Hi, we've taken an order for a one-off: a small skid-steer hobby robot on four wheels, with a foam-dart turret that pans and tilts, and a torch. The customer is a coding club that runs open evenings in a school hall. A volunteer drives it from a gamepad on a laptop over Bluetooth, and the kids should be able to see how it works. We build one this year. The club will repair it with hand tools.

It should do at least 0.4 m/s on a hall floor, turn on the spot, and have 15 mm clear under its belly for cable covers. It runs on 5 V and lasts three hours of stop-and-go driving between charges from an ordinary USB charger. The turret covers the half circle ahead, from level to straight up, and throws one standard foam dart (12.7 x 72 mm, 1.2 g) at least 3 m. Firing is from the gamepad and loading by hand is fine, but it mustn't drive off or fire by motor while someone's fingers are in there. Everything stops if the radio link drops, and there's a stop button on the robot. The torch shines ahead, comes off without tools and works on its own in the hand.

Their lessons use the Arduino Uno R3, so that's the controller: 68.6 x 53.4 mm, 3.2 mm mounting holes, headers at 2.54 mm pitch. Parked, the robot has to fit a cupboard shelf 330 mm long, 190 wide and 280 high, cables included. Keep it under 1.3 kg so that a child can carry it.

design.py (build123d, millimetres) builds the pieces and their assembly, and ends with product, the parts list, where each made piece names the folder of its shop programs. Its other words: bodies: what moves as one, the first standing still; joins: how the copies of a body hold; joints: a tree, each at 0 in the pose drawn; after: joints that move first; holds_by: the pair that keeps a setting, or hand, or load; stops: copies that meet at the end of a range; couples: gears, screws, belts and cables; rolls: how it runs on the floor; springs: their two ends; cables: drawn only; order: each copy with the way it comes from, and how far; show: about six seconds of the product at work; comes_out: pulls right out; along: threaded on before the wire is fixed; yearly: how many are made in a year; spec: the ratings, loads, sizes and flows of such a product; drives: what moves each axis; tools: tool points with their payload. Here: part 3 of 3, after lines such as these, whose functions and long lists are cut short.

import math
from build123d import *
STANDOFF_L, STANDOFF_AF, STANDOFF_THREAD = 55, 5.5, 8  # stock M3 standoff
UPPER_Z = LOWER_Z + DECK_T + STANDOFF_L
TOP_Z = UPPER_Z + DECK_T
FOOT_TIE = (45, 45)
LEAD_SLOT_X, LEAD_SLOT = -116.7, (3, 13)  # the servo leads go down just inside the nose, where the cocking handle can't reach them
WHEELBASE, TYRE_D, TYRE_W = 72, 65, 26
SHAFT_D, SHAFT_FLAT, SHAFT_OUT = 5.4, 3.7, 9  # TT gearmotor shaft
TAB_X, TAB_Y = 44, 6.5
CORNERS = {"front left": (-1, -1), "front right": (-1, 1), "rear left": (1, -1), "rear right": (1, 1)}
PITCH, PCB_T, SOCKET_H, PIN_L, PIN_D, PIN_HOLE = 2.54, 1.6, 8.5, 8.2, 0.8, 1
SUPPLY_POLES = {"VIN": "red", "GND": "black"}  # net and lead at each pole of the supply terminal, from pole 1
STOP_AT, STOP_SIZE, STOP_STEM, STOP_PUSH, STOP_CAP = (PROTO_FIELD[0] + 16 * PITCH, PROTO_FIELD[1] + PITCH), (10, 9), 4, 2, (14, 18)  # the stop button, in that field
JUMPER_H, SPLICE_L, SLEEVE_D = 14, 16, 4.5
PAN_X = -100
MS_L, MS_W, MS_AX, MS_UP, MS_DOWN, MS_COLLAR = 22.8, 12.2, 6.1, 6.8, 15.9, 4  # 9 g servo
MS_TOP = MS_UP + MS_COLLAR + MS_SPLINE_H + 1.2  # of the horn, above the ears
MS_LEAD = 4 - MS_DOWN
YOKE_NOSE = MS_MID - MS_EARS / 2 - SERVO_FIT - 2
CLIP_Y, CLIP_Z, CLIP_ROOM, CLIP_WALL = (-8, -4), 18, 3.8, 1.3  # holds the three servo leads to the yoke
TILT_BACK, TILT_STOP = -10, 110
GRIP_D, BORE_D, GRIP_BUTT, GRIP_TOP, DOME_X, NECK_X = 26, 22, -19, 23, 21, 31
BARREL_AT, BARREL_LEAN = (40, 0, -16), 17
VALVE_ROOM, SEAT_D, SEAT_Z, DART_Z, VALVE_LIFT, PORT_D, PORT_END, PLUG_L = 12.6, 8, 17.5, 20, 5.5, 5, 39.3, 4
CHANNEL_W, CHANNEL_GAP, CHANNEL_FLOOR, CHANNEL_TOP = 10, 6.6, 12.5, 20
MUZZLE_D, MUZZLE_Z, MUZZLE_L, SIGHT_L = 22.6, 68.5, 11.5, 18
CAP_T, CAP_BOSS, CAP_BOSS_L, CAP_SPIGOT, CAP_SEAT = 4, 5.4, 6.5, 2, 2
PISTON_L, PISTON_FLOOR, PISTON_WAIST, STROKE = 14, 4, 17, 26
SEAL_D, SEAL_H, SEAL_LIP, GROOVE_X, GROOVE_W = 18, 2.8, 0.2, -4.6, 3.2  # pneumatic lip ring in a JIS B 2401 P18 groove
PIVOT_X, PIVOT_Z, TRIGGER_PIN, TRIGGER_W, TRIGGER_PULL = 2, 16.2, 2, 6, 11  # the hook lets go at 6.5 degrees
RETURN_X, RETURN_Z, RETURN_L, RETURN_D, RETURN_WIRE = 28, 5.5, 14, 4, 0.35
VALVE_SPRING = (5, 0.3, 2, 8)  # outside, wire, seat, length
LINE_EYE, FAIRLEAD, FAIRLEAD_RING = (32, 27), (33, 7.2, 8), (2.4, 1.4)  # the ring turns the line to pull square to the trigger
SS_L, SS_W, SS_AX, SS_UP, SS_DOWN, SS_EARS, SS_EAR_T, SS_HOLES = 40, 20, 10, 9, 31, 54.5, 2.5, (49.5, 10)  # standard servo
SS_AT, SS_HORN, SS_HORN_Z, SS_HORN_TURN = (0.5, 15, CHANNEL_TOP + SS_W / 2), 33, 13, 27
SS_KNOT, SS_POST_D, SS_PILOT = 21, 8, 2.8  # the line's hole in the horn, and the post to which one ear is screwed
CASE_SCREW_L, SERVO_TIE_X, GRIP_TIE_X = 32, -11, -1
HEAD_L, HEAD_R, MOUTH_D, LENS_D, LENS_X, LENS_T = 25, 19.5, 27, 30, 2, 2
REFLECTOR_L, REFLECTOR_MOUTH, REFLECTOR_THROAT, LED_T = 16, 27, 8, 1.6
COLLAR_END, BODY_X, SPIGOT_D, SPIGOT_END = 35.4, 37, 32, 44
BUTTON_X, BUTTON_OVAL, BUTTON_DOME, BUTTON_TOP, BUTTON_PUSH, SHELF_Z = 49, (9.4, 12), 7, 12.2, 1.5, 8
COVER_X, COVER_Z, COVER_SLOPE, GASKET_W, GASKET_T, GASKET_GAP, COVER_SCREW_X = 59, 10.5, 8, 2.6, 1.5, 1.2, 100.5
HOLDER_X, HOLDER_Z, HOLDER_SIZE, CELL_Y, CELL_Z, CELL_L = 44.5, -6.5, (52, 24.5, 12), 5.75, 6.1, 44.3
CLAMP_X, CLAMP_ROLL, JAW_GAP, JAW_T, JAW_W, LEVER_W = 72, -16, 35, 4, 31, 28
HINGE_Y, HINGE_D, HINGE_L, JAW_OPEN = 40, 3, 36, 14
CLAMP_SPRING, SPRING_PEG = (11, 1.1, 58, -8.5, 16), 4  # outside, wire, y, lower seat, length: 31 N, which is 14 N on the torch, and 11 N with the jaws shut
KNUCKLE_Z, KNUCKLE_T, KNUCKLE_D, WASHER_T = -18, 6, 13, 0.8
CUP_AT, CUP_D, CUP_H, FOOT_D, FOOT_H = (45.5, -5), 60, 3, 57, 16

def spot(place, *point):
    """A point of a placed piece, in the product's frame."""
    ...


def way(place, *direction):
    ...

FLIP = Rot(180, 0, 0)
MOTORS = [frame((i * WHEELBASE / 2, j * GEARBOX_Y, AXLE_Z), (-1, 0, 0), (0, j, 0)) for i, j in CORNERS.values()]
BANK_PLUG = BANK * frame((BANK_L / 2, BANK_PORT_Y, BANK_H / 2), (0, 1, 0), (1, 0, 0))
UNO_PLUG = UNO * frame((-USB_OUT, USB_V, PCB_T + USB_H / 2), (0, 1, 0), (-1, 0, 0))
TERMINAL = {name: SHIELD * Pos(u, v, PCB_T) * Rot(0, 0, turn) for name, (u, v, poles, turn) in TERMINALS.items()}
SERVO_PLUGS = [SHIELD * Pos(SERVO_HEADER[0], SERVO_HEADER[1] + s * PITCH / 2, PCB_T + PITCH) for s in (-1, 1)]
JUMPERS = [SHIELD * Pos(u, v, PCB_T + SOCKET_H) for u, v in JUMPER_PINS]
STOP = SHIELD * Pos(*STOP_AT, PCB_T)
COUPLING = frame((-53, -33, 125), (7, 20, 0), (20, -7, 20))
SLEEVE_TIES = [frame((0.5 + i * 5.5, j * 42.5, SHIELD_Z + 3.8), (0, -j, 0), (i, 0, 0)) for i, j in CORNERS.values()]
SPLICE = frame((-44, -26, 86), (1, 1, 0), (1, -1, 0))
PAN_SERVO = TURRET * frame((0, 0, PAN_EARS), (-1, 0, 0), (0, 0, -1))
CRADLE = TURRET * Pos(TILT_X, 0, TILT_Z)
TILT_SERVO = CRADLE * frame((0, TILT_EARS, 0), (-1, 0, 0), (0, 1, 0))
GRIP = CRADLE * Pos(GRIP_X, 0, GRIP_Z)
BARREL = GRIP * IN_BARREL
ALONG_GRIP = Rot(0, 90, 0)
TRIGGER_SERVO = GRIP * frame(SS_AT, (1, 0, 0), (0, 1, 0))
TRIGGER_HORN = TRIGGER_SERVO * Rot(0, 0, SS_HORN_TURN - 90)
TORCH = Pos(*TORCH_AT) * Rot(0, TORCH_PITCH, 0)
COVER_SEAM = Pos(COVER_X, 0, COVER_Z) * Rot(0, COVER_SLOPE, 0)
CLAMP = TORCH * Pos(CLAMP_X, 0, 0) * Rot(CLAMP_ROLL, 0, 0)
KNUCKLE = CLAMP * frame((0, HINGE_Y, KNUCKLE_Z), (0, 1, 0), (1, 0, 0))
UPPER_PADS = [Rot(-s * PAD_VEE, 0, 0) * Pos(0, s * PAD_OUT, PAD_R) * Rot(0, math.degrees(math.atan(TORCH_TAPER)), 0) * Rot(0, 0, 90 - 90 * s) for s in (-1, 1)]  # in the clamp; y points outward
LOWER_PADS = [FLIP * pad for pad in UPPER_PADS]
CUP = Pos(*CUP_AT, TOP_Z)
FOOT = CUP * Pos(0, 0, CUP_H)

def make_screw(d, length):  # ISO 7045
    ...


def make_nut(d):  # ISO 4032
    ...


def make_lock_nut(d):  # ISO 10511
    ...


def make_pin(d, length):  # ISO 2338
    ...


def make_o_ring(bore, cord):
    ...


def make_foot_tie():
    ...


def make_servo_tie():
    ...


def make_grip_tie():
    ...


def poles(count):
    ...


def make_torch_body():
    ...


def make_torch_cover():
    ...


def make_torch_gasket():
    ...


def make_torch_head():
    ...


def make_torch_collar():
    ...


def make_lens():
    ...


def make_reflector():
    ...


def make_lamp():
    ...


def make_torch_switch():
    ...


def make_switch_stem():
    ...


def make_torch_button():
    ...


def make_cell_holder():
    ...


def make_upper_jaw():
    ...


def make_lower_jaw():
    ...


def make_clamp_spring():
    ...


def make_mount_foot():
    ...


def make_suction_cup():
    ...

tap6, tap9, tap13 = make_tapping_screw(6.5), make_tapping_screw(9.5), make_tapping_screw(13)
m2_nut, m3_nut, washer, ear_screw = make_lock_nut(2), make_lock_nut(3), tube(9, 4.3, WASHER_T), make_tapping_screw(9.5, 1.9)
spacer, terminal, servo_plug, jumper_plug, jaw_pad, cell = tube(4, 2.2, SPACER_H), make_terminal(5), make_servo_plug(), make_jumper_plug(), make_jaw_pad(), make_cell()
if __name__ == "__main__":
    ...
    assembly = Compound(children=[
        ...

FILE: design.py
        GRIP * Pos(SERVO_TIE_X, 0, 0) * make_servo_tie(),  # Servo tie-1
        GRIP * Pos(GRIP_TIE_X, 0, 0) * make_grip_tie(),  # Grip tie-1
        CUP * make_suction_cup(),  # Suction cup-1
        FOOT * make_mount_foot(),  # Mount foot-1
        FOOT * Pos(0, 0, FOOT_H - 4.5) * make_nut(4),  # Cup nut-1
        Pos(FOOT_TIE[0], 0, UPPER_Z) * make_foot_tie(),  # Foot tie-1
        *[KNUCKLE * p * Pos(0, 0, KNUCKLE_T) * washer for p in (Pos(), FLIP)],  # Knuckle washer
        KNUCKLE * Pos(0, 0, KNUCKLE_T + WASHER_T) * make_screw(4, 20),  # Knuckle screw-1
        KNUCKLE * FLIP * Pos(0, 0, KNUCKLE_T + WASHER_T) * make_lock_nut(4),  # Knuckle nut-1
        CLAMP * make_lower_jaw(),  # Lower jaw-1
        CLAMP * make_upper_jaw(),  # Upper jaw-1
        *[CLAMP * p * jaw_pad for p in LOWER_PADS + UPPER_PADS],  # Jaw pad
        CLAMP * Pos(-LEVER_W / 2, HINGE_Y, 0) * ALONG_GRIP * make_pin(HINGE_D, HINGE_L),  # Jaw pin-1
        CLAMP * Pos(0, *CLAMP_SPRING[2:4]) * make_clamp_spring(),  # Clamp spring-1
        TORCH * make_torch_body(),  # Torch body-1
        TORCH * make_torch_cover(),  # Torch cover-1
        TORCH * COVER_SEAM * Pos(0, 0, -GASKET_T / 2) * make_torch_gasket(),  # Torch gasket-1
        TORCH * Pos(COVER_SCREW_X, 0, -2) * FLIP * tap9,  # Cover screw-1
        TORCH * make_torch_head(),  # Torch head-1
        TORCH * make_torch_collar(),  # Torch collar-1
        TORCH * Pos(SPIGOT_END - 3, 0, -17.5) * FLIP * tap6,  # Collar screw-1
        TORCH * Pos((COLLAR_END + BODY_X) / 2, 0, 0) * ALONG_GRIP * make_o_ring(SPIGOT_D, 2),  # Torch ring-1
        TORCH * Pos(LENS_X, 0, 0) * ALONG_GRIP * make_lens(),  # Lens-1
        TORCH * Pos(LENS_X + LENS_T + REFLECTOR_L, 0, 0) * Rot(0, -90, 0) * make_reflector(),  # Reflector-1
        TORCH * Pos(LENS_X + LENS_T + REFLECTOR_L + LED_T, 0, 0) * Rot(0, -90, 0) * make_lamp(),  # Lamp-1
        TORCH * Pos(BUTTON_X, 0, SHELF_Z) * make_torch_switch(),  # Torch switch-1
        TORCH * Pos(BUTTON_X, 0, SHELF_Z) * make_switch_stem(),  # Switch stem-1
        TORCH * Pos(BUTTON_X, 0, SHELF_Z) * make_torch_button(),  # Torch button-1
        TORCH * Pos(HOLDER_X, 0, HOLDER_Z) * make_cell_holder(),  # Cell holder-1
        *[TORCH * Pos(HOLDER_X + (HOLDER_SIZE[0] - s * CELL_L) / 2, s * CELL_Y, HOLDER_Z + CELL_Z) * Rot(0, s * 90, 0) * cell for s in (-1, 1)],  # Cell
    ])


# ================================================================ product
def copies(name, *numbers):
    """Copy names: copies("Rim", 4) gives Rim-1 to Rim-4, copies("Rim", 3, 4) Rim-3 and Rim-4."""
    first, last = numbers if len(numbers) == 2 else (1, numbers[0])
    return [f"{name}-{k}" for k in range(first, last + 1)]


def one(*names):
    return [f"{name}-1" for name in names]


def made(name, material, finish, **more):
    return {name: {"folder": name.lower().replace(" ", "_"), "material": material, "finish": finish, **more}}


def unit(label, **parts):
    """The parts of one bought unit: (material, finish, grams), and further words if it has any."""
    return {name.replace("_", " "): {"bought": label, "material": p[0], "finish": p[1], "grams": p[2], **(p[3] if len(p) > 3 else {})} for name, p in parts.items()}


def thread(male, d, pitch, start, end):
    return {"male": male, "d": d, "pitch": pitch, "from": list(start), "to": list(end)}


def put(names, direction=None, travel=30):
    return {"put": [names] if isinstance(names, str) else names, **({"from": list(direction), "travel": travel} if direction else {})}


def group(name, steps, direction, travel=40):
    return [{"group": name, "steps": steps}, put("@" + name, direction, travel)]


def tied(*names):
    return {"put": list(names), "in_place": "tied"}


def cable(d, finish, start, path, end):
    """start and end: (body, point, direction); path: (body, point) between them."""
    points = [Vector(p[1]) for p in (start, *path, end)]
    ways = [((b - a).normalized() + (c - b).normalized()).normalized() for a, b, c in zip(points, points[1:], points[2:])]
    through = [start, *((body, p, w) for (body, p), w in zip(path, ways)), end]
    return {"d": d, "finish": finish, "through": [[body, [round(v, 2) for v in p], [round(v, 3) for v in Vector(w).normalized()]] for body, p, w in through]}


def on(body, *points, shift=(0, 0, 0)):
    return [(body, list(Vector(p) + Vector(shift))) for p in points]


def end_at(body, place, point, direction):
    return (body, spot(place, *point), way(place, *direction))


UP, DOWN, NEAR, FAR, FRONT, REAR = (0, 0, 1), (0, 0, -1), (0, -1, 0), (0, 1, 0), (-1, 0, 0), (1, 0, 0)
BLACK, SILVER, ORANGE, GREEN, YELLOW = "black plastic", "#b9bec4 paint", "#ff6a2b plastic", "#46e01e translucent plastic", "#d9cf26 plastic"
SOFT = {"flexible": True}
WHEEL_NAMES = [name + " wheel" for name in CORNERS]
MOTOR_PARTS = [[f"{part}-{k}" for part in ("Gearbox", "Motor", "Brush cap", "Motor strap", "Wheel shaft")] for k in range(1, 5)]
BANK_PARTS = one("Bank floor", "Bank lid", "Bank band", "Bank cell", "Bank board")
UNO_PARTS = one("Controller", "USB socket", "Power jack", "Processor", "Reset switch", "Socket 6", "Socket 10") + copies("Socket 8", 2)
RADIO_HEADERS = ["Stacking header 6-1", "Stacking header 8-1", "Stacking header 8-2", "Stacking header 10-1"]
SHIELD_HEADERS = ["Stacking header 6-2", "Stacking header 8-3", "Stacking header 8-4", "Stacking header 10-2"]
SHIELD_PARTS = SHIELD_HEADERS + copies("Motor terminal", 2) + one("Supply terminal", "Servo header", "Servo socket", "Stop switch")
TRIGGER_SERVO_PARTS = one("Trigger servo") + copies("Servo case screw", 4)
BARREL_WAY, TORCH_WAY, TORCH_UP, CLAMP_UP = way(BARREL, 0, 0, 1), way(TORCH, 1, 0, 0), way(TORCH, 0, 0, 1), way(CLAMP, 0, 0, 1)
back = lambda direction: [-v for v in direction]

# Supply: one 5 V power bank, 10 Ah, 3 A, with its own protection. Its USB A plug is the main switch. The cable branches at the splice:
#   logic rail, 5 V 0.1 A through the controller's 0.5 A resettable fuse: USB B plug > controller > stacking headers > radio module (TX, RX) and PWM chip (I2C)
#   motor rail, 5 V 2.6 A: supply terminal > reverse-polarity FET > electronic fuse, which limits the current, so that a stall sags this rail alone and the bank holds
#     > two TB6612 bridges (1.2 A a channel) > motor terminals > four gearmotors, each by a sleeved pair: 0.2 A running, 0.5 A in a skid turn;
#       stalled 1 A and 0.08 N m at their rated 6 V, 0.8 A on this rail, and 0.65 A if all four stall together
#     > servo header > pan and tilt servos (0.7 A stalled), by three-wire leads, with their pulses from D9 and D10
#     > servo socket > red and black jumpers > coupling > trigger servo (1 A stalled), with its pulses from D2 by the white jumper
# The motor rail is on only while the controller holds D4 high. The latching stop button on the motor shield switches the electronic fuse off with one pole
# and holds the controller in reset with the other. It, the watchdog and a lost radio link cut all drives.
# The rail stays off after power-up and for loading and cocking, until the operator arms it. There is no brake, encoder or sensor.
# The controller ramps the wheels from rest to full speed and back in 0.5 s each way: 0.12 g, where the robot tips at 0.22 g. It holds the turret still during a skid turn,
# and keeps the trigger servo at its rest angle, where the line is slack, except for a shot.
# Torch, 3 V 0.1 A of its own: two cells > switch > lamp > cells.
SLEEVES = [  # from each motor to its terminal: loose leads, braided sleeve, terminal, first pole
    ([(13, -28.5, 35), (19, -34, 35), (19.5, -47, 35), (15, -52.3, 35.5), (9, -52.5, 38)], [(4, -53, 46), (3.5, -53.5, 70), (2.5, -54, 100), (0, -56.5, 120), (-3.2, -53.5, 132)], "near", 0),
    ([(13, 28.5, 35), (19, 34, 35), (19.5, 47, 35), (15, 52.3, 35.5), (9, 52.5, 38)], [(4, 53, 46), (3, 53.5, 70), (0, 55.5, 100), (-2.5, 57, 121), (-4.3, 53.5, 132.5)], "far", 3),
    ([(86, -27, 37.5), (87.5, -32, 47), (82, -34, 60)], [(78, -29, 74), (80, -24, 85), (87, -22, 95), (89, -27, 104), (82, -37, 110), (65, -42, 113), (50, -53, 116), (32, -62, 122), (16, -61, 128), (7, -51, 135)], "near", 3),
    ([(86, 27, 37.5), (89.5, 29, 48)], [(90, 30, 60), (92, 16, 80), (94, -12, 90), (95, -26, 104), (96, -16, 119), (96, 4, 125), (91, 22, 132), (83, 36, 136), (57, 56, 141), (32, 62, 142), (14, 57, 140.5),
                                      (7, 50, 138.5)], "far", 0)]
cables = []
for motor, (i, j), (loose, path, name, pole), tie in zip(MOTORS, CORNERS.values(), SLEEVES, SLEEVE_TIES):
    sleeve = path + [spot(tie, -1.5, 0, 0), spot(tie, 2.5, 0, 0)]
    for k, colour in enumerate(("red", "black")):
        s = 1 - 2 * k
        cables.append(cable(1.2, colour + " plastic", end_at("frame", motor, (-TAB_X, s * j * TAB_Y, 0), (-0.5, 0, -1)),
                            on("frame", *loose, shift=(0, 0, s * 1.2)) + on("frame", *sleeve, shift=(0.5 * s, 0, 0.5 * s)),
                            end_at("frame", TERMINAL[name], (0.1, poles(5)[pole + k], 3), (-1, 0, 0))))
    first, last = Vector(sleeve[1]) - Vector(sleeve[0]), Vector(sleeve[-1]) - Vector(sleeve[-2])
    cables.append(cable(SLEEVE_D, "black fabric", ("frame", sleeve[0], first + Vector(sleeve[0]) - Vector(loose[-1])), on("frame", *sleeve[1:-1]), ("frame", sleeve[-1], last)))

BLUE = "#1f4fb8 plastic"
cables += [
    cable(4, BLUE, end_at("frame", BANK_PLUG, (0, 0, 37), (0, 0, 1)),
          on("frame", (112, -21, 60), (122, -17.3, 61), (126, -8, 63), (122, 1.5, 66), (112, 5.5, 69), (90, 1.5, 75), (60, 0, 78), (0, 12, 78), (-40, 14, 80), (-55, -5, 84)), end_at("frame", SPLICE, (0, 0, 0), (0, 0, 1))),
    cable(4, BLUE, end_at("frame", SPLICE, (0, 0, SPLICE_L), (0, 0, 1)), on("frame", (-24.5, -55, 87.5), (-23, -71, 90), (-23, -80, 94.2), (-23, -83.8, 103.2), (-23, -80, 112.4)), end_at("frame", UNO_PLUG, (0, 0, 30), (0, 0, -1)))]
BRANCH = [(-33, -57, 111), (-32, -59, 121.5), (-24, -60, 126), (-12, -61, 127), (1, -60, 129), (12, -51, 127), (21, -43, 125), (26, -39, 118), (22, -41, 111), (11, -46, 109.5),
          (-1, -60, 110), (-8, -63, 115), (-10.5, -59, 122), (-11, -53, 129), (-12.5, -46, 132.5)]
cables.append(cable(SLEEVE_D, "black fabric", ("frame", BRANCH[0], (0, -0.3, 1)), on("frame", *BRANCH[1:-1]), ("frame", BRANCH[-1], (-0.2, 1, 0.2))))
for k, colour in enumerate(SUPPLY_POLES.values()):
    s = 1 - 2 * k
    cables.append(cable(1.6, colour + " plastic", end_at("frame", SPLICE, (0.8 * s, 2.4, SPLICE_L), (0, 0.3, 1)), on("frame", (-31, -52, 96), *BRANCH, shift=(0.6 * s, 0.6 * s, 0)),
                        end_at("frame", TERMINAL["supply"], (0.1, poles(2)[k], 3), (-1, 0, 0))))


def way_down(lane, w):
    """One wire of a servo lead: on edge through the yoke's clip, down through the deck's slot, and back under the deck in a loop that feeds the pan."""
    x, y, z = PAN_X + YOKE_NOSE - CLIP_ROOM / 2 + 1.2 * lane, 3.7 * lane, TOP_Z + CLIP_Z + CLIP_ROOM / 2
    return (on("yoke", (x, -12, z), (x, -7, z), (x, -2, z - 0.3), shift=(0, 0, w)) + on("yoke", (x - 0.3, 2.7 + 0.3 * lane, z - 4.5), shift=(0, 0.8 * w, 0.6 * w)) +
            on("yoke", (-116.5, 2.3 + 0.6 * y, z - 11), shift=(0, w, 0)) +
            on("frame", (LEAD_SLOT_X, y, TOP_Z + 2), (LEAD_SLOT_X, y, UPPER_Z), (-114, y, 98), (-106, y, 93.5), (-92, y, 88), (-74, y, 95), shift=(0, w, 0)))


for k, (colour, own) in enumerate((("#f08020", "white"), ("red", "red"), ("#4a2a1a", "black"))):  # signal, supply, ground
    w, pole = (k - 1) * 1.1, (k - 1) * PITCH
    flat, askew = dict(shift=(0, w, 0)), dict(shift=(0, 0.6 * w, 0.8 * w))
    cables += [
        cable(1.1, colour + " plastic", end_at("yoke", PAN_SERVO, (MS_AX - 1, w, MS_LEAD), (1, 0, 0)),
              on("yoke", (-111, 0, 134.5), **flat) + on("yoke", (-116, -5, 133), (-117, -12, 135), shift=(w, 0.3 * w, 0)) + on("yoke", (-117.5, -18, 136.5), (-117.5, -22.5, 135.3), (-117, -24.3, 131.5), (-116, -22.5, 127.8), shift=(w, 0, 0)) +
              on("yoke", (-115.3, -17.5, 126.2), shift=(0.7 * w, 0, 0.7 * w)) + way_down(0, w) +
              on("frame", (-64, 0, 105), (-56, -1, 123), (-50, -13, 141), (-45, -25, 153), (-39, -29.5, 156), **flat),
              end_at("frame", SERVO_PLUGS[1], (pole, 0, JUMPER_H), (0, 0, -1))),
        cable(1.1, colour + " plastic", end_at("cradle", TILT_SERVO, (MS_AX - 1, w, MS_LEAD), (1, 0, 0)),
              on("cradle", (-129, -11.5, 147.5), shift=(0, 0, w)) + on("yoke", (-129.5, -21, 142), (-126, -21, 134), **flat) + on("yoke", (-118.5, -18, 127.5), **askew) + way_down(1, w) +
              on("frame", (-62, 4.5, 105), (-54, 3, 123), (-48, -10, 143), (-43, -23, 155.5), (-36.5, -29, 157.5), **flat),
              end_at("frame", SERVO_PLUGS[0], (pole, 0, JUMPER_H), (0, 0, -1))),
        cable(1.1, own + " plastic", end_at("cradle", TRIGGER_SERVO, (SS_AX + 3, w, 4 - SS_DOWN), (1, 0, 0)),
              on("cradle", (-93, -16, 203), (-88, -22, 195), (-95, -26, 177), (-108, -27, 162), **flat) + on("yoke", (-125, -26, 146.5), (-132, -26, 136.5), **flat) +
              on("yoke", (-130, -26, 125.5), (-119.5, -23, 121.5), **askew) + way_down(-1, w) + on("frame", (-65, -4.5, 105), (-64, -15, 114), (-60, -28, 120), **flat),
              end_at("frame", COUPLING, (pole, 0, 0), (0, 0, 1))),
        cable(1.5, own + " plastic", end_at("frame", COUPLING, (pole, 0, 2 * JUMPER_H), (0, 0, 1)),
              on("frame", *([(-27, -39, 154), (-22, -19, 160), (-25, 4, 163), (-32, 19, 164)], [(-24, -39, 153), (-16, -22, 157), (-5, -11, 161), (5, -2, 164)],
                            [(-25, -37, 152), (-19, -20, 155), (-9, -5, 160), (4, 3, 165)])[k]), end_at("frame", JUMPERS[k], (0, 0, JUMPER_H), (0, 0, -1)))]


def slack(x0, x1, r, start, turns):
    """Points of a lead coiled about the torch's axis, long enough to draw the head off and the cells out."""
    steps = round(8 * turns)
    return [spot(Rot(start + 360 * turns * k / steps, 0, 0), x0 + (x1 - x0) * k / steps, r, 0) for k in range(steps + 1)]


in_torch = lambda *points: on("torch", *(spot(TORCH, *p) for p in points))
LAMP_BACK = LENS_X + LENS_T + REFLECTOR_L + LED_T
cables += [
    cable(0.4, "clear", end_at("trigger", GRIP, (LINE_EYE[0], TRIGGER_W / 2, LINE_EYE[1]), (0.2, 0.5, -1)),
          on("cradle", *(spot(GRIP * Pos(*FAIRLEAD), *p) for p in ((1.4, -0.5, 6), (1.9, 0, 2.2), (0, 0, 0.6), (-1.9, 0.5, 2.2), (-3.4, 2.2, 7)))),
          end_at("horn", TRIGGER_HORN, (SS_KNOT, 4.9, SS_HORN_Z + 1.5), (0.55, -0.7, 0.45))),  # fishing line, knotted through the hole and round the horn's edge, 1 mm slack
    cable(1, "red plastic", end_at("torch", TORCH, (HOLDER_X, -CELL_Y, 0), (-1, 0, 0)), in_torch(*slack(38, 35, 7, 235, 1.6), (41, -7.5, 8.5)), end_at("torch", TORCH, (BUTTON_X - 1, -8, SHELF_Z + 0.8), (1, 0, 0))),
    cable(1, "red plastic", end_at("torch", TORCH, (BUTTON_X - 1, 8, SHELF_Z + 0.8), (-1, 0, 0)), in_torch((38, 8.5, 7.5), *slack(32, 28.5, 8, 80, 1.4), (26.5, 0, -6)), end_at("torch", TORCH, (LAMP_BACK, 3, -3), (-1, 0, 0))),
    cable(1, "black plastic", end_at("torch", TORCH, (LAMP_BACK, 3.5, 2.5), (1, 0, 0)), in_torch(*slack(27.5, 38.5, 4.5, 100, 2.55)), end_at("torch", TORCH, (HOLDER_X, CELL_Y, 0), (1, 0, 0)))]

glue_pads = lambda pads, first: [put(f"Jaw pad-{k}", way(CLAMP * pad, 0, 0, -1), 12) for k, pad in enumerate(pads, first)]
order = [put("Lower deck-1")]
for k, (parts, (i, j)) in enumerate(zip(MOTOR_PARTS, CORNERS.values()), 1):
    order += group(f"drive {k}", [put(parts), put(f"Motor bracket-{k}", (0, -j, 0)), put(copies("Motor bolt", 2 * k - 1, 2 * k), (0, j, 0), 35),
                                  put(copies("Motor nut", 2 * k - 1, 2 * k), (0, -j, 0), 10)], DOWN)
    order.append(put(copies("Deck screw", 7 + 2 * k, 8 + 2 * k), UP, 12))
order += [
    put("Nose skid-1", DOWN), put(copies("Skid screw", 2), UP, 16), put(copies("Skid nut", 2), DOWN, 10),
    put(copies("Bank pad", 2), UP), put(BANK_PARTS, UP, 60), tied(*copies("Bank tie", 2)),
    put("Splice-1", UP), put(copies("Standoff", 4), UP), put(copies("Deck screw", 4), DOWN, 12),
    *group("top", [
        put("Upper deck-1"), put("Turret base-1", UP), put(copies("Base screw", 4), UP, 14), put(copies("M2 nut", 5, 8), DOWN, 8),
        put("Micro servo horn-1", UP, 12), put(["Micro servo-1", "Micro servo output-1"], UP, 15), put("Horn screw-1", DOWN, 12),
        *group("tilt", [put("Cradle-1"), put(["Micro servo-2", "Micro servo output-2"], FAR, 35), put(copies("Ear screw", 2), FAR, 20), put("Micro servo horn-2", FAR, 10),
                        put("Horn yoke-1", FAR), put("Horn screw-2", FAR, 10)], FAR),
        put("Pivot yoke-1", NEAR), put(copies("Yoke screw", 2), NEAR, 18), put(copies("Board spacer", 4), UP, 8), put(UNO_PARTS, UP), put(copies("Board screw", 4), UP, 20), put(copies("M2 nut", 4), DOWN, 8),
        put("Suction cup-1", UP), put("Mount foot-1", UP), put("Cup nut-1", UP, 10), tied("Foot tie-1")], UP),
    put(copies("Deck screw", 5, 8), UP, 12),
    *group("radio", [put("Radio shield-1"), put(RADIO_HEADERS, UP, 12), put("Radio module-1", UP, 12)], UP, 20),
    *group("shield", [put("Motor shield-1"), put(SHIELD_PARTS + ["Stop button-1"], UP, 12)], UP, 20),
    put("USB B plug-1", NEAR, 20), *[put(plug, UP, 12) for plug in copies("Servo plug", 2) + copies("Jumper plug", 3)], put("Lead coupling-1", NEAR),
    tied(*copies("Sleeve tie", 4)),
    *group("blaster", [
        put("Blaster body-1"), put("Valve-1", back(BARREL_WAY), 55), put("Valve spring-1", back(BARREL_WAY), 20), put("Valve cap-1", back(BARREL_WAY), 10), put("Muzzle-1", BARREL_WAY, 25),
        *group("piston", [put("Plunger-1"), put("Grip cap-1", REAR, 50), put("Launch spring-1", REAR, 45),
                          *group("piston head", [put("Piston-1"), put("Piston ring-1", REAR, 10)], REAR, 20), put("Piston screw-1", REAR, 14)], FRONT, 50),
        put(copies("Cap screw", 4), FRONT, 12), put("Trigger spring-1", UP, 12), {"put": ["Trigger-1"], "path": [[0, 0, 4.3], [-70, 0, 0]]}, put("Trigger pin-1", NEAR, 14)], UP),
    tied("Grip tie-1"),
    *group("trigger drive", [put(TRIGGER_SERVO_PARTS + ["Trigger servo output-1"]), put("Trigger horn-1", FAR, 10), put("Trigger horn screw-1", FAR, 10)], FRONT, 50),
    put("Post screw-1", FAR, 14), tied("Servo tie-1"),
    *group("dart", [put("Dart-1"), put("Dart tip-1", BARREL_WAY, 10)], BARREL_WAY, 70),
    *group("clamp", [put("Lower jaw-1"), *glue_pads(LOWER_PADS, 1), put("Clamp spring-1", CLAMP_UP), *group("lever", [put("Upper jaw-1"), *glue_pads(UPPER_PADS, 3)], CLAMP_UP),
                     put("Jaw pin-1", TORCH_WAY, 36)], TORCH_WAY),
    put("Knuckle washer-1", TORCH_WAY, 6), put("Knuckle screw-1", TORCH_WAY, 24), put("Knuckle washer-2", back(TORCH_WAY), 8), put("Knuckle nut-1", back(TORCH_WAY), 8),
    *group("torch", [
        put("Torch body-1"), *group("cells", [put("Cell holder-1"), put(copies("Cell", 2), TORCH_UP, 15)], back(TORCH_WAY), 65), put(one("Torch switch", "Switch stem"), back(TORCH_WAY), 20),
        put("Torch button-1", TORCH_UP, 12), put("Torch gasket-1", TORCH_UP, 15), put("Torch cover-1", TORCH_UP, 20), put("Cover screw-1", back(TORCH_UP), 25),
        *group("torch front", [put("Torch head-1"), put("Lens-1", TORCH_WAY), put("Reflector-1", TORCH_WAY), put("Lamp-1", TORCH_WAY, 12), put("Torch collar-1", TORCH_WAY, 12),
                               put("Torch ring-1", TORCH_WAY, 12)], back(TORCH_WAY), 15),
        put("Collar screw-1", back(TORCH_UP), 10)], back(TORCH_WAY), 55)]
for k, (i, j) in enumerate(CORNERS.values(), 1):
    order += [put([f"Rim-{k}", f"Tyre-{k}"], (0, j, 0), 15), put(f"Wheel screw-{k}", (0, j, 0))]
order.append(put("USB A plug-1", REAR, 45))  # last: it is the main switch

# 25 degrees of the horn draw in 6.9 mm of line, and the trigger needs 5.8. Letting go takes 7.6 N at the trigger, and 13 N behind the ring: 0.21 N m of the servo's 0.4.
HORN_PULL = 25
LEVEL = 90 + BARREL_LEAN  # the tilt at which the barrel is level
product = {
    "name": "Four-wheeled hobby tank robot",
    "yearly": 1,
    "pieces": {
        **made("Lower deck", "acrylic", "clear"),
        **made("Upper deck", "acrylic", "#2a2028 smoked acrylic"),
        **made("Motor bracket", "aluminium 6061-T6", "aluminium"),
        **made("Bank pad", "foam", "black foam"),
        **made("Radio shield", "FR4", "#1d4a38 plastic"),
        **made("Motor shield", "FR4", "#14486e plastic"),
        **{k: v for name in ("Nose skid", "Turret base", "Horn yoke", "Pivot yoke", "Cradle", "Mount foot", "Lower jaw", "Upper jaw") for k, v in made(name, "PA12", BLACK).items()},
        **{k: v for name in ("Blaster body", "Grip cap", "Valve cap") for k, v in made(name, "resin", GREEN).items()},
        **{k: v for name in ("Muzzle", "Plunger", "Piston", "Valve") for k, v in made(name, "PA12", ORANGE).items()},
        **made("Trigger", "PA12", "#555a5c plastic"),
        **{k: v for name in ("Launch spring", "Trigger spring", "Valve spring", "Clamp spring") for k, v in made(name, "spring steel", "steel").items()},
        **made("Jaw pad", "rubber", "#c8325a rubber"),
        **{k: v for name in ("Torch body", "Torch cover", "Torch head") for k, v in made(name, "PA12", SILVER).items()},
        **made("Torch collar", "PETG", "clear"),
        **made("Torch button", "resin", "#f0453c plastic"),
        **made("Torch gasket", "rubber EPDM", "white rubber"),
        **made("Lens", "acrylic", "clear"),
        **made("Reflector", "aluminium 6061-T6", "aluminium"),
        **unit("TT gear motor 1:48, 3-6 V, 200 rpm, 1 A stalled, shaft on both sides", Gearbox=("ABS", YELLOW, 11), Motor=("zinc steel", "zinc steel", 15), Brush_cap=("PA6", BLACK, 2),
               Motor_strap=("PC", "clear", 0.4, SOFT),
               Wheel_shaft=("PA6", "white plastic", 1)),
        **unit(f"wheel {TYRE_D} x {TYRE_W} with its tyre, five spokes, bore {SHAFT_D} with flats {SHAFT_FLAT} apart", Rim=("ABS", YELLOW, 12), Tyre=("rubber", "black rubber", 20)),
        **unit(f"hexagon standoff M3 x {STANDOFF_L}, female-female, {STANDOFF_AF} across flats, brass",
               Standoff=("brass", "brass", 11.3, {"threads": [thread(False, 3, 0.5, (0, 0, end), (0, 0, abs(end - STANDOFF_THREAD))) for end in (0, STANDOFF_L)]})),
        **unit("USB power bank 5 V 3 A, 10 Ah, with protection circuit and thermistor", Bank_floor=("ABS", "white plastic", 14), Bank_lid=("ABS", "white plastic", 14),
               Bank_band=("ABS", "#8f9496 plastic", 4), Bank_cell=("lithium polymer", "aluminium", 180), Bank_board=("FR4", "#2c3438 plastic", 14)),
        **unit("USB plug, type A, moulded on a 4 mm cable, 3 A", USB_A_plug=("PVC", BLUE, 7)),
        **unit("USB plug, type B, moulded on a 4 mm cable, 2 A", USB_B_plug=("PVC", BLUE, 7)),
        **unit("solder splice in heat-shrink sleeve, 3 A", Splice=("PVC", BLACK, 1)),
        **unit("Arduino Uno R3 controller board, 5 V", Controller=("FR4", "#0f6a8c plastic", 12), USB_socket=("steel", "nickel", 4), Power_jack=("PBT", BLACK, 2), Processor=("epoxy", BLACK, 3.5),
               Reset_switch=("PBT", "#cfc8b0 plastic", 0.3), Socket_6=("PBT", BLACK, 0.5), Socket_8=("PBT", BLACK, 0.7), Socket_10=("PBT", BLACK, 0.8)),
        **{k: v for n in (6, 8, 10) for k, v in unit(f"stacking header 1x{n}, 2.54 mm pitch, 3 A", **{f"Stacking_header_{n}": ("PBT", BLACK, n / 10)}).items()},
        **unit("Bluetooth serial module HC-06, 5 V 40 mA", Radio_module=("FR4", "#1c4fa0 plastic", 3.5)),
        **unit("terminal block, 5 poles, pcb 3.5 mm, 6 A", Motor_terminal=("PA6", "#3fae7c plastic", 3)),

        **unit("terminal block, 2 poles, pcb 3.5 mm, 6 A", Supply_terminal=("PA6", "#3fae7c plastic", 1.2)),
        **unit("pin header 2x3, 2.54 mm pitch, 3 A", Servo_header=("PBT", BLACK, 0.4)),
        **unit("pin header, female 1x2, 2.54 mm pitch, 8.5 mm high, 3 A", Servo_socket=("PBT", BLACK, 0.2)),
        **unit("latching push switch, 2 changeover poles, pcb 2.54 mm pitch, travel 2, 30 V 0.1 A, with a red cap", Stop_switch=("PA6", BLACK, 1.2), Stop_button=("PA6", "#d8201c plastic", 3)),
        **unit("servo plug, 3 poles, 2.54 mm pitch, 3 A", Servo_plug=("PBT", BLACK, 0.4)),
        **unit("jumper wire plug, 1 pole, 3 A", Jumper_plug=("PBT", BLACK, 0.2)),
        **unit("in-line servo plug and socket, 3 poles, 3 A", Lead_coupling=("PBT", BLACK, 0.9)),
        **unit("hobby servo micro 9 g, plastic gears, 0.15 N m, 5 V 0.7 A", Micro_servo=("PC", "#1a2266 plastic", 8.3),
               Micro_servo_output=("acetal", "white plastic", 0.7, {"threads": [thread(False, 2, 0.4, (0, 0, MS_TOP - 1.2), (0, 0, MS_TOP - 6.7))]})),
        **unit("servo horn, single arm, 21 teeth", Micro_servo_horn=("PA6", "white plastic", 0.3)),
        **unit("positional hobby servo, standard mounting, case 40 x 20 x 40, 0.4 N m, 5 V 1 A", Trigger_servo=("PA6", "#232527 plastic", 40), Servo_case_screw=("steel", "zinc steel", 0.7),
               Trigger_servo_output=("brass", "brass", 1.2, {"threads": [thread(False, 3, 0.5, (0, 0, SS_HORN_Z + 1.5), (0, 0, SS_HORN_Z - 4))]})),
        **unit("servo horn, long single arm, 25 teeth", Trigger_horn=("PA6", BLACK, 1.6)),
        **unit(f"pneumatic lip seal, mini Y section, {SEAL_D} x {BORE_D} x {SEAL_H}, NBR", Piston_ring=("rubber", "black rubber", 0.3)),
        **unit("foam dart 12.7 x 72", Dart=("foam", "#3d2f94 foam", 0.5), Dart_tip=("rubber", "#ff8a66 rubber", 0.7)),
        **unit("suction cup 60 mm with M4 stud", Suction_cup=("rubber", "black rubber", 13, {"threads": [thread(True, 4, 0.7, (0, 0, CUP_H + FOOT_H - 0.5), (0, 0, CUP_H + 6))]})),
        **unit("LED lamp module 3 V 0.3 W, white, with its driver", Lamp=("aluminium", "white plastic", 2)),
        **unit("latching click switch 12 x 8 with side tabs, travel 1.5, 30 V 1 A", Torch_switch=("PA6", BLACK, 0.5), Switch_stem=("PA6", "white plastic", 0.05)),
        **unit("battery holder 2 x AAA, 52 x 24.5 x 12, leads, 3 V; slides out of the torch", Cell_holder=("PP", BLACK, 5)),
        **unit("round spacer M2 x 3, bore 2.2, outside 4, nylon", Board_spacer=("PA6", "white plastic", 0.03)),
        **{k: v for name, length, grams in (("Bank_tie", 250, 0.6), ("Foot_tie", 250, 0.6), ("Servo_tie", 250, 0.6), ("Grip_tie", 160, 0.4), ("Sleeve_tie", 100, 0.1))
           for k, v in unit(f"cable tie 2.5 x {length}, nylon, 80 N, for the {name[:-4].lower()}", **{name: ("PA6", BLACK, grams, SOFT)}).items()},
        **{name: {"bought": size} for name, size in {
            "Skid screw": "ISO7045 M3x12", "Skid nut": "ISO10511 M3",
            "Deck screw": "ISO7045 M3x8", "Motor bolt": "ISO7045 M3x30", "Motor nut": "ISO10511 M3", "Board screw": "ISO7045 M2x12", "Base screw": "ISO7045 M2x10",
            "M2 nut": "ISO10511 M2", "Horn screw": "ISO7045 M2x8", "Knuckle washer": "ISO7089 M4", "Knuckle nut": "ISO10511 M4",
            "Trigger horn screw": "ISO7045 M3x6", "Knuckle screw": "ISO7045 M4x20", "Cup nut": "ISO4032 M4", "Wheel screw": "TAPPING 2.2x9.5", "Yoke screw": "TAPPING 2.2x13",
            "Ear screw": "TAPPING 1.9x9.5", "Post screw": "TAPPING 3.5x9.5", "Cap screw": "TAPPING 2.2x9.5", "Piston screw": "TAPPING 2.2x9.5", "Cover screw": "TAPPING 2.2x9.5", "Collar screw": "TAPPING 2.2x6.5",
            "Trigger pin": f"ISO2338 {TRIGGER_PIN}x{CHANNEL_W}", "Jaw pin": f"ISO2338 {HINGE_D}x{HINGE_L}", "Torch ring": f"ORING {SPIGOT_D}x2", "Cell": "CELL AAA"}.items()}},
    "bodies": {
        "frame": ["Lower deck-1"],
        **{name: [f"{part}-{k}" for part in ("Wheel shaft", "Rim", "Tyre", "Wheel screw")] for k, name in enumerate(WHEEL_NAMES, 1)},
        "yoke": one("Horn yoke", "Pivot yoke", "Micro servo") + copies("Yoke screw", 2) + ["Micro servo output-2", "Micro servo horn-2", "Horn screw-2"],
        "cradle": one("Cradle", "Blaster body", "Muzzle", "Grip cap", "Launch spring", "Trigger pin", "Trigger spring", "Valve cap", "Valve spring", "Post screw", "Servo tie", "Grip tie") + ["Micro servo-2"]
                  + copies("Ear screw", 2) + copies("Cap screw", 4) + TRIGGER_SERVO_PARTS,
        "horn": one("Trigger servo output", "Trigger horn", "Trigger horn screw"),
        "trigger": one("Trigger"),
        "plunger": one("Plunger", "Piston", "Piston ring", "Piston screw"),
        "valve": one("Valve"),
        "dart": one("Dart", "Dart tip"),
        "jaw": one("Upper jaw") + copies("Jaw pad", 3, 4),
        "torch": one("Torch body", "Torch cover", "Torch gasket", "Cover screw", "Torch head", "Torch collar", "Collar screw", "Torch ring", "Lens", "Reflector", "Lamp", "Torch switch",
                     "Cell holder") + copies("Cell", 2),
        "button": one("Torch button", "Switch stem"),
        "stop button": one("Stop button")},
    "joins": [
        *[[pad, other, "glue"] for pad in copies("Bank pad", 2) for other in one("Lower deck")],
        *[[tie, other, "tie"] for tie in copies("Bank tie", 2) for other in one("Lower deck", "Bank lid")],
        *[[part, "Controller-1", "solder"] for part in UNO_PARTS[1:]],
        *[[part, "Radio shield-1", "solder"] for part in RADIO_HEADERS + ["Radio module-1"]],
        *[[part, "Motor shield-1", "solder"] for part in SHIELD_PARTS],
        # Plugs and headers are held by their spring contacts, and pull off by hand
        ["USB A plug-1", "Bank board-1", "press"], ["USB B plug-1", "USB socket-1", "press"],
        *[[a, b, "press"] for a, b in zip(RADIO_HEADERS + SHIELD_HEADERS, ["Socket 6-1", "Socket 8-1", "Socket 8-2", "Socket 10-1"] + RADIO_HEADERS)],
        *[[plug, "Servo header-1", "press"] for plug in copies("Servo plug", 2)],
        *[[plug, header, "press"] for plug, header in zip(copies("Jumper plug", 3), ("Stacking header 8-4", "Servo socket-1", "Servo socket-1"))],
        *[[f"Micro servo horn-{k}", f"Micro servo output-{k}", "press"] for k in (1, 2)], ["Trigger horn-1", "Trigger servo output-1", "press"],  # splines
        *[[half, "Micro servo-1", "clamp"] for half in one("Horn yoke", "Pivot yoke")],
        ["Muzzle-1", "Blaster body-1", "glue"], ["Valve cap-1", "Blaster body-1", "glue"], ["Trigger pin-1", "Blaster body-1", "glue"],
        *[["Grip tie-1", other, "tie"] for other in one("Blaster body", "Cradle")], *[["Servo tie-1", other, "tie"] for other in one("Trigger servo", "Cradle")],
        *[["Foot tie-1", other, "tie"] for other in one("Mount foot", "Upper deck")],
        *[[pad, "Lower jaw-1", "glue"] for pad in copies("Jaw pad", 2)], *[[pad, "Upper jaw-1", "glue"] for pad in copies("Jaw pad", 3, 4)], ["Jaw pin-1", "Lower jaw-1", "glue"],
        ["Torch head-1", "Torch collar-1", "glue"], *[["Torch gasket-1", other, "glue"] for other in one("Torch body", "Torch cover")],
        ["Torch switch-1", "Torch body-1", "glue"], ["Torch button-1", "Switch stem-1", "glue"]],
    "joints": [
        *[{"name": name, "type": "hinge", "on": "frame", "moves": name, "at": spot(place, 0, 0, 0), "axis": [0, -1, 0]} for name, place in zip(WHEEL_NAMES, MOTORS)],
        # Aimed low, the cocking handle hangs in front of the deck's nose. The controller allows the level aim up to 15 degrees of pan, and 0.7 degrees less tilt
        # for each further degree, which keeps the whole stroke 1 mm off the deck, with the handle's play; it parks on the tilt stop only straight ahead.
        {"name": "pan", "type": "hinge", "on": "frame", "moves": "yoke", "at": spot(PAN_SERVO, 0, 0, MS_UP + MS_COLLAR), "axis": [0, 0, 1], "range": [-90, 90]},
        {"name": "tilt", "type": "hinge", "on": "yoke", "moves": "cradle", "at": spot(CRADLE, 0, 0, 0), "axis": [0, -1, 0], "range": [TILT_BACK, TILT_STOP]},
        {"name": "trigger servo", "type": "hinge", "on": "cradle", "moves": "horn", "at": spot(TRIGGER_SERVO, 0, 0, SS_UP), "axis": [0, -1, 0]},
        {"name": "trigger", "type": "hinge", "on": "cradle", "moves": "trigger", "at": spot(GRIP, PIVOT_X, 0, PIVOT_Z), "axis": [0, 1, 0], "range": [0, TRIGGER_PULL]},
        {"name": "plunger", "type": "slide", "on": "cradle", "moves": "plunger", "at": spot(GRIP, 0, 0, 0), "axis": [-1, 0, 0], "range": [0, STROKE], "after": {"trigger": TRIGGER_PULL}},
        {"name": "dart", "type": "slide", "on": "cradle", "moves": "dart", "at": spot(BARREL, 0, 0, DART_Z), "axis": BARREL_WAY, "range": [0, 70], "comes_out": True,
         "holds_by": ["Dart-1", "Blaster body-1"]},
        {"name": "valve", "type": "slide", "on": "cradle", "moves": "valve", "at": spot(BARREL, 0, 0, SEAT_Z), "axis": BARREL_WAY, "range": [0, VALVE_LIFT], "after": {"dart": 10}},
        {"name": "clamp", "type": "hinge", "on": "frame", "moves": "jaw", "at": spot(CLAMP, 0, HINGE_Y, 0), "axis": back(TORCH_WAY), "range": [0, JAW_OPEN]},
        {"name": "torch", "type": "slide", "on": "frame", "moves": "torch", "at": spot(CLAMP, 0, 0, 0), "axis": back(TORCH_WAY), "range": [0, 55], "comes_out": True,
         "holds_by": ["Torch body-1", "Jaw pad-1"]},
        {"name": "button", "type": "slide", "on": "torch", "moves": "button", "at": spot(TORCH, BUTTON_X, 0, SHELF_Z + 4), "axis": back(TORCH_UP), "range": [0, BUTTON_PUSH],
         "holds_by": ["Switch stem-1", "Torch switch-1"]},
        {"name": "stop button", "type": "slide", "on": "frame", "moves": "stop button", "at": spot(STOP, 0, 0, STOP_SIZE[1]), "axis": [0, 0, -1], "range": [0, STOP_PUSH],
         "holds_by": ["Stop button-1", "Stop switch-1"]}],
    "stops": [
        {"joint": "tilt", "at": TILT_STOP, "between": ["Cradle-1", "Pivot yoke-1"]},
        {"joint": "trigger", "at": 0, "between": ["Trigger-1", "Blaster body-1"]}, {"joint": "trigger", "at": TRIGGER_PULL, "between": ["Trigger-1", "Blaster body-1"]},
        {"joint": "plunger", "at": 0, "between": ["Piston-1", "Blaster body-1"]}, {"joint": "plunger", "at": STROKE, "between": ["Piston-1", "Grip cap-1"]},
        {"joint": "valve", "at": 0, "between": ["Valve-1", "Valve cap-1"]}, {"joint": "valve", "at": VALVE_LIFT, "between": ["Valve-1", "Blaster body-1"]}],
    "couples": [{"follows": "trigger servo", "drive": "trigger", "ratio": HORN_PULL / TRIGGER_PULL, "cable": True}],
    "springs": [
        {"copy": "Launch spring-1", "from": ["cradle", spot(GRIP, GRIP_BUTT - CAP_SEAT, 0, 0)], "to": ["plunger", spot(GRIP, GRIP_TOP - PISTON_FLOOR, 0, 0)]},
        {"copy": "Trigger spring-1", "from": ["cradle", spot(GRIP, RETURN_X, 0, RETURN_Z)], "to": ["trigger", spot(GRIP, RETURN_X, 0, RETURN_Z + RETURN_L)]},
        {"copy": "Valve spring-1", "from": ["cradle", spot(BARREL, 0, 0, VALVE_SPRING[2])], "to": ["valve", spot(BARREL, 0, 0, VALVE_SPRING[2] + VALVE_SPRING[3])]},
        {"copy": "Clamp spring-1", "from": ["frame", spot(CLAMP, 0, *CLAMP_SPRING[2:4])], "to": ["jaw", spot(CLAMP, 0, CLAMP_SPRING[2], sum(CLAMP_SPRING[3:]))]}],
    "drives": [
        *[{"joint": name, "by": [f"Gearbox-{k}", f"Wheel shaft-{k}"], "rated": 0.02, "peak": 0.08, "speed": 1000} for k, name in enumerate(WHEEL_NAMES, 1)],
        {"joint": "pan", "by": ["Micro servo-1", "Micro servo output-1"], "rated": 0.05, "peak": 0.15, "speed": 500},
        {"joint": "tilt", "by": ["Micro servo-2", "Micro servo output-2"], "rated": 0.05, "peak": 0.15, "speed": 500},
        {"joint": "trigger", "by": ["Trigger servo-1", "Trigger servo output-1"], "rated": 0.14, "peak": 0.43, "speed": 135}],  # after the line, less its friction in the ring
    "tools": [{"on": "Muzzle-1", "at": spot(BARREL, 0, 0, MUZZLE_Z + MUZZLE_L), "payload_kg": 0.0012}],
    "rolls": {"along": [-1, 0, 0], "wheels": [[name, f"Tyre-{k}"] for k, name in enumerate(WHEEL_NAMES, 1)]},
    "cables": cables,
    "order": order,
    "show": [
        {"move": {"tilt": TILT_STOP}, "seconds": 1},  # parked on its stop, the barrel points away from the hand and face, and the tilt gears carry nothing
        {"move": {"trigger": TRIGGER_PULL}, "seconds": 0.4}, {"move": {"plunger": STROKE}, "seconds": 0.4}, {"move": {"trigger": 0}, "seconds": 0.4},
        {"move": {"tilt": 45}, "seconds": 0.7}, {"move": {"button": BUTTON_PUSH}, "seconds": 0.2}, {"light": True, "seconds": 0.1}, {"move": {"button": 0}, "seconds": 0.2},
        {"move": {"roll": 200}, "seconds": 1.3}, {"move": {"pan": 55, "tilt": 60}, "seconds": 1}, {"move": {"pan": -40, "tilt": 80}, "seconds": 1}, {"move": {"pan": -10, "tilt": LEVEL}, "seconds": 0.7},
        {"move": {"trigger": TRIGGER_PULL}, "seconds": 0.4}, {"move": {"plunger": 0, "dart": 70, "valve": VALVE_LIFT}, "seconds": 0.3},
        {"move": {"trigger": 0, "pan": 0, "tilt": 0, "dart": 0, "valve": 0}, "seconds": 1}],
    "spec": {"grams": 1160, "volts": 5},
}
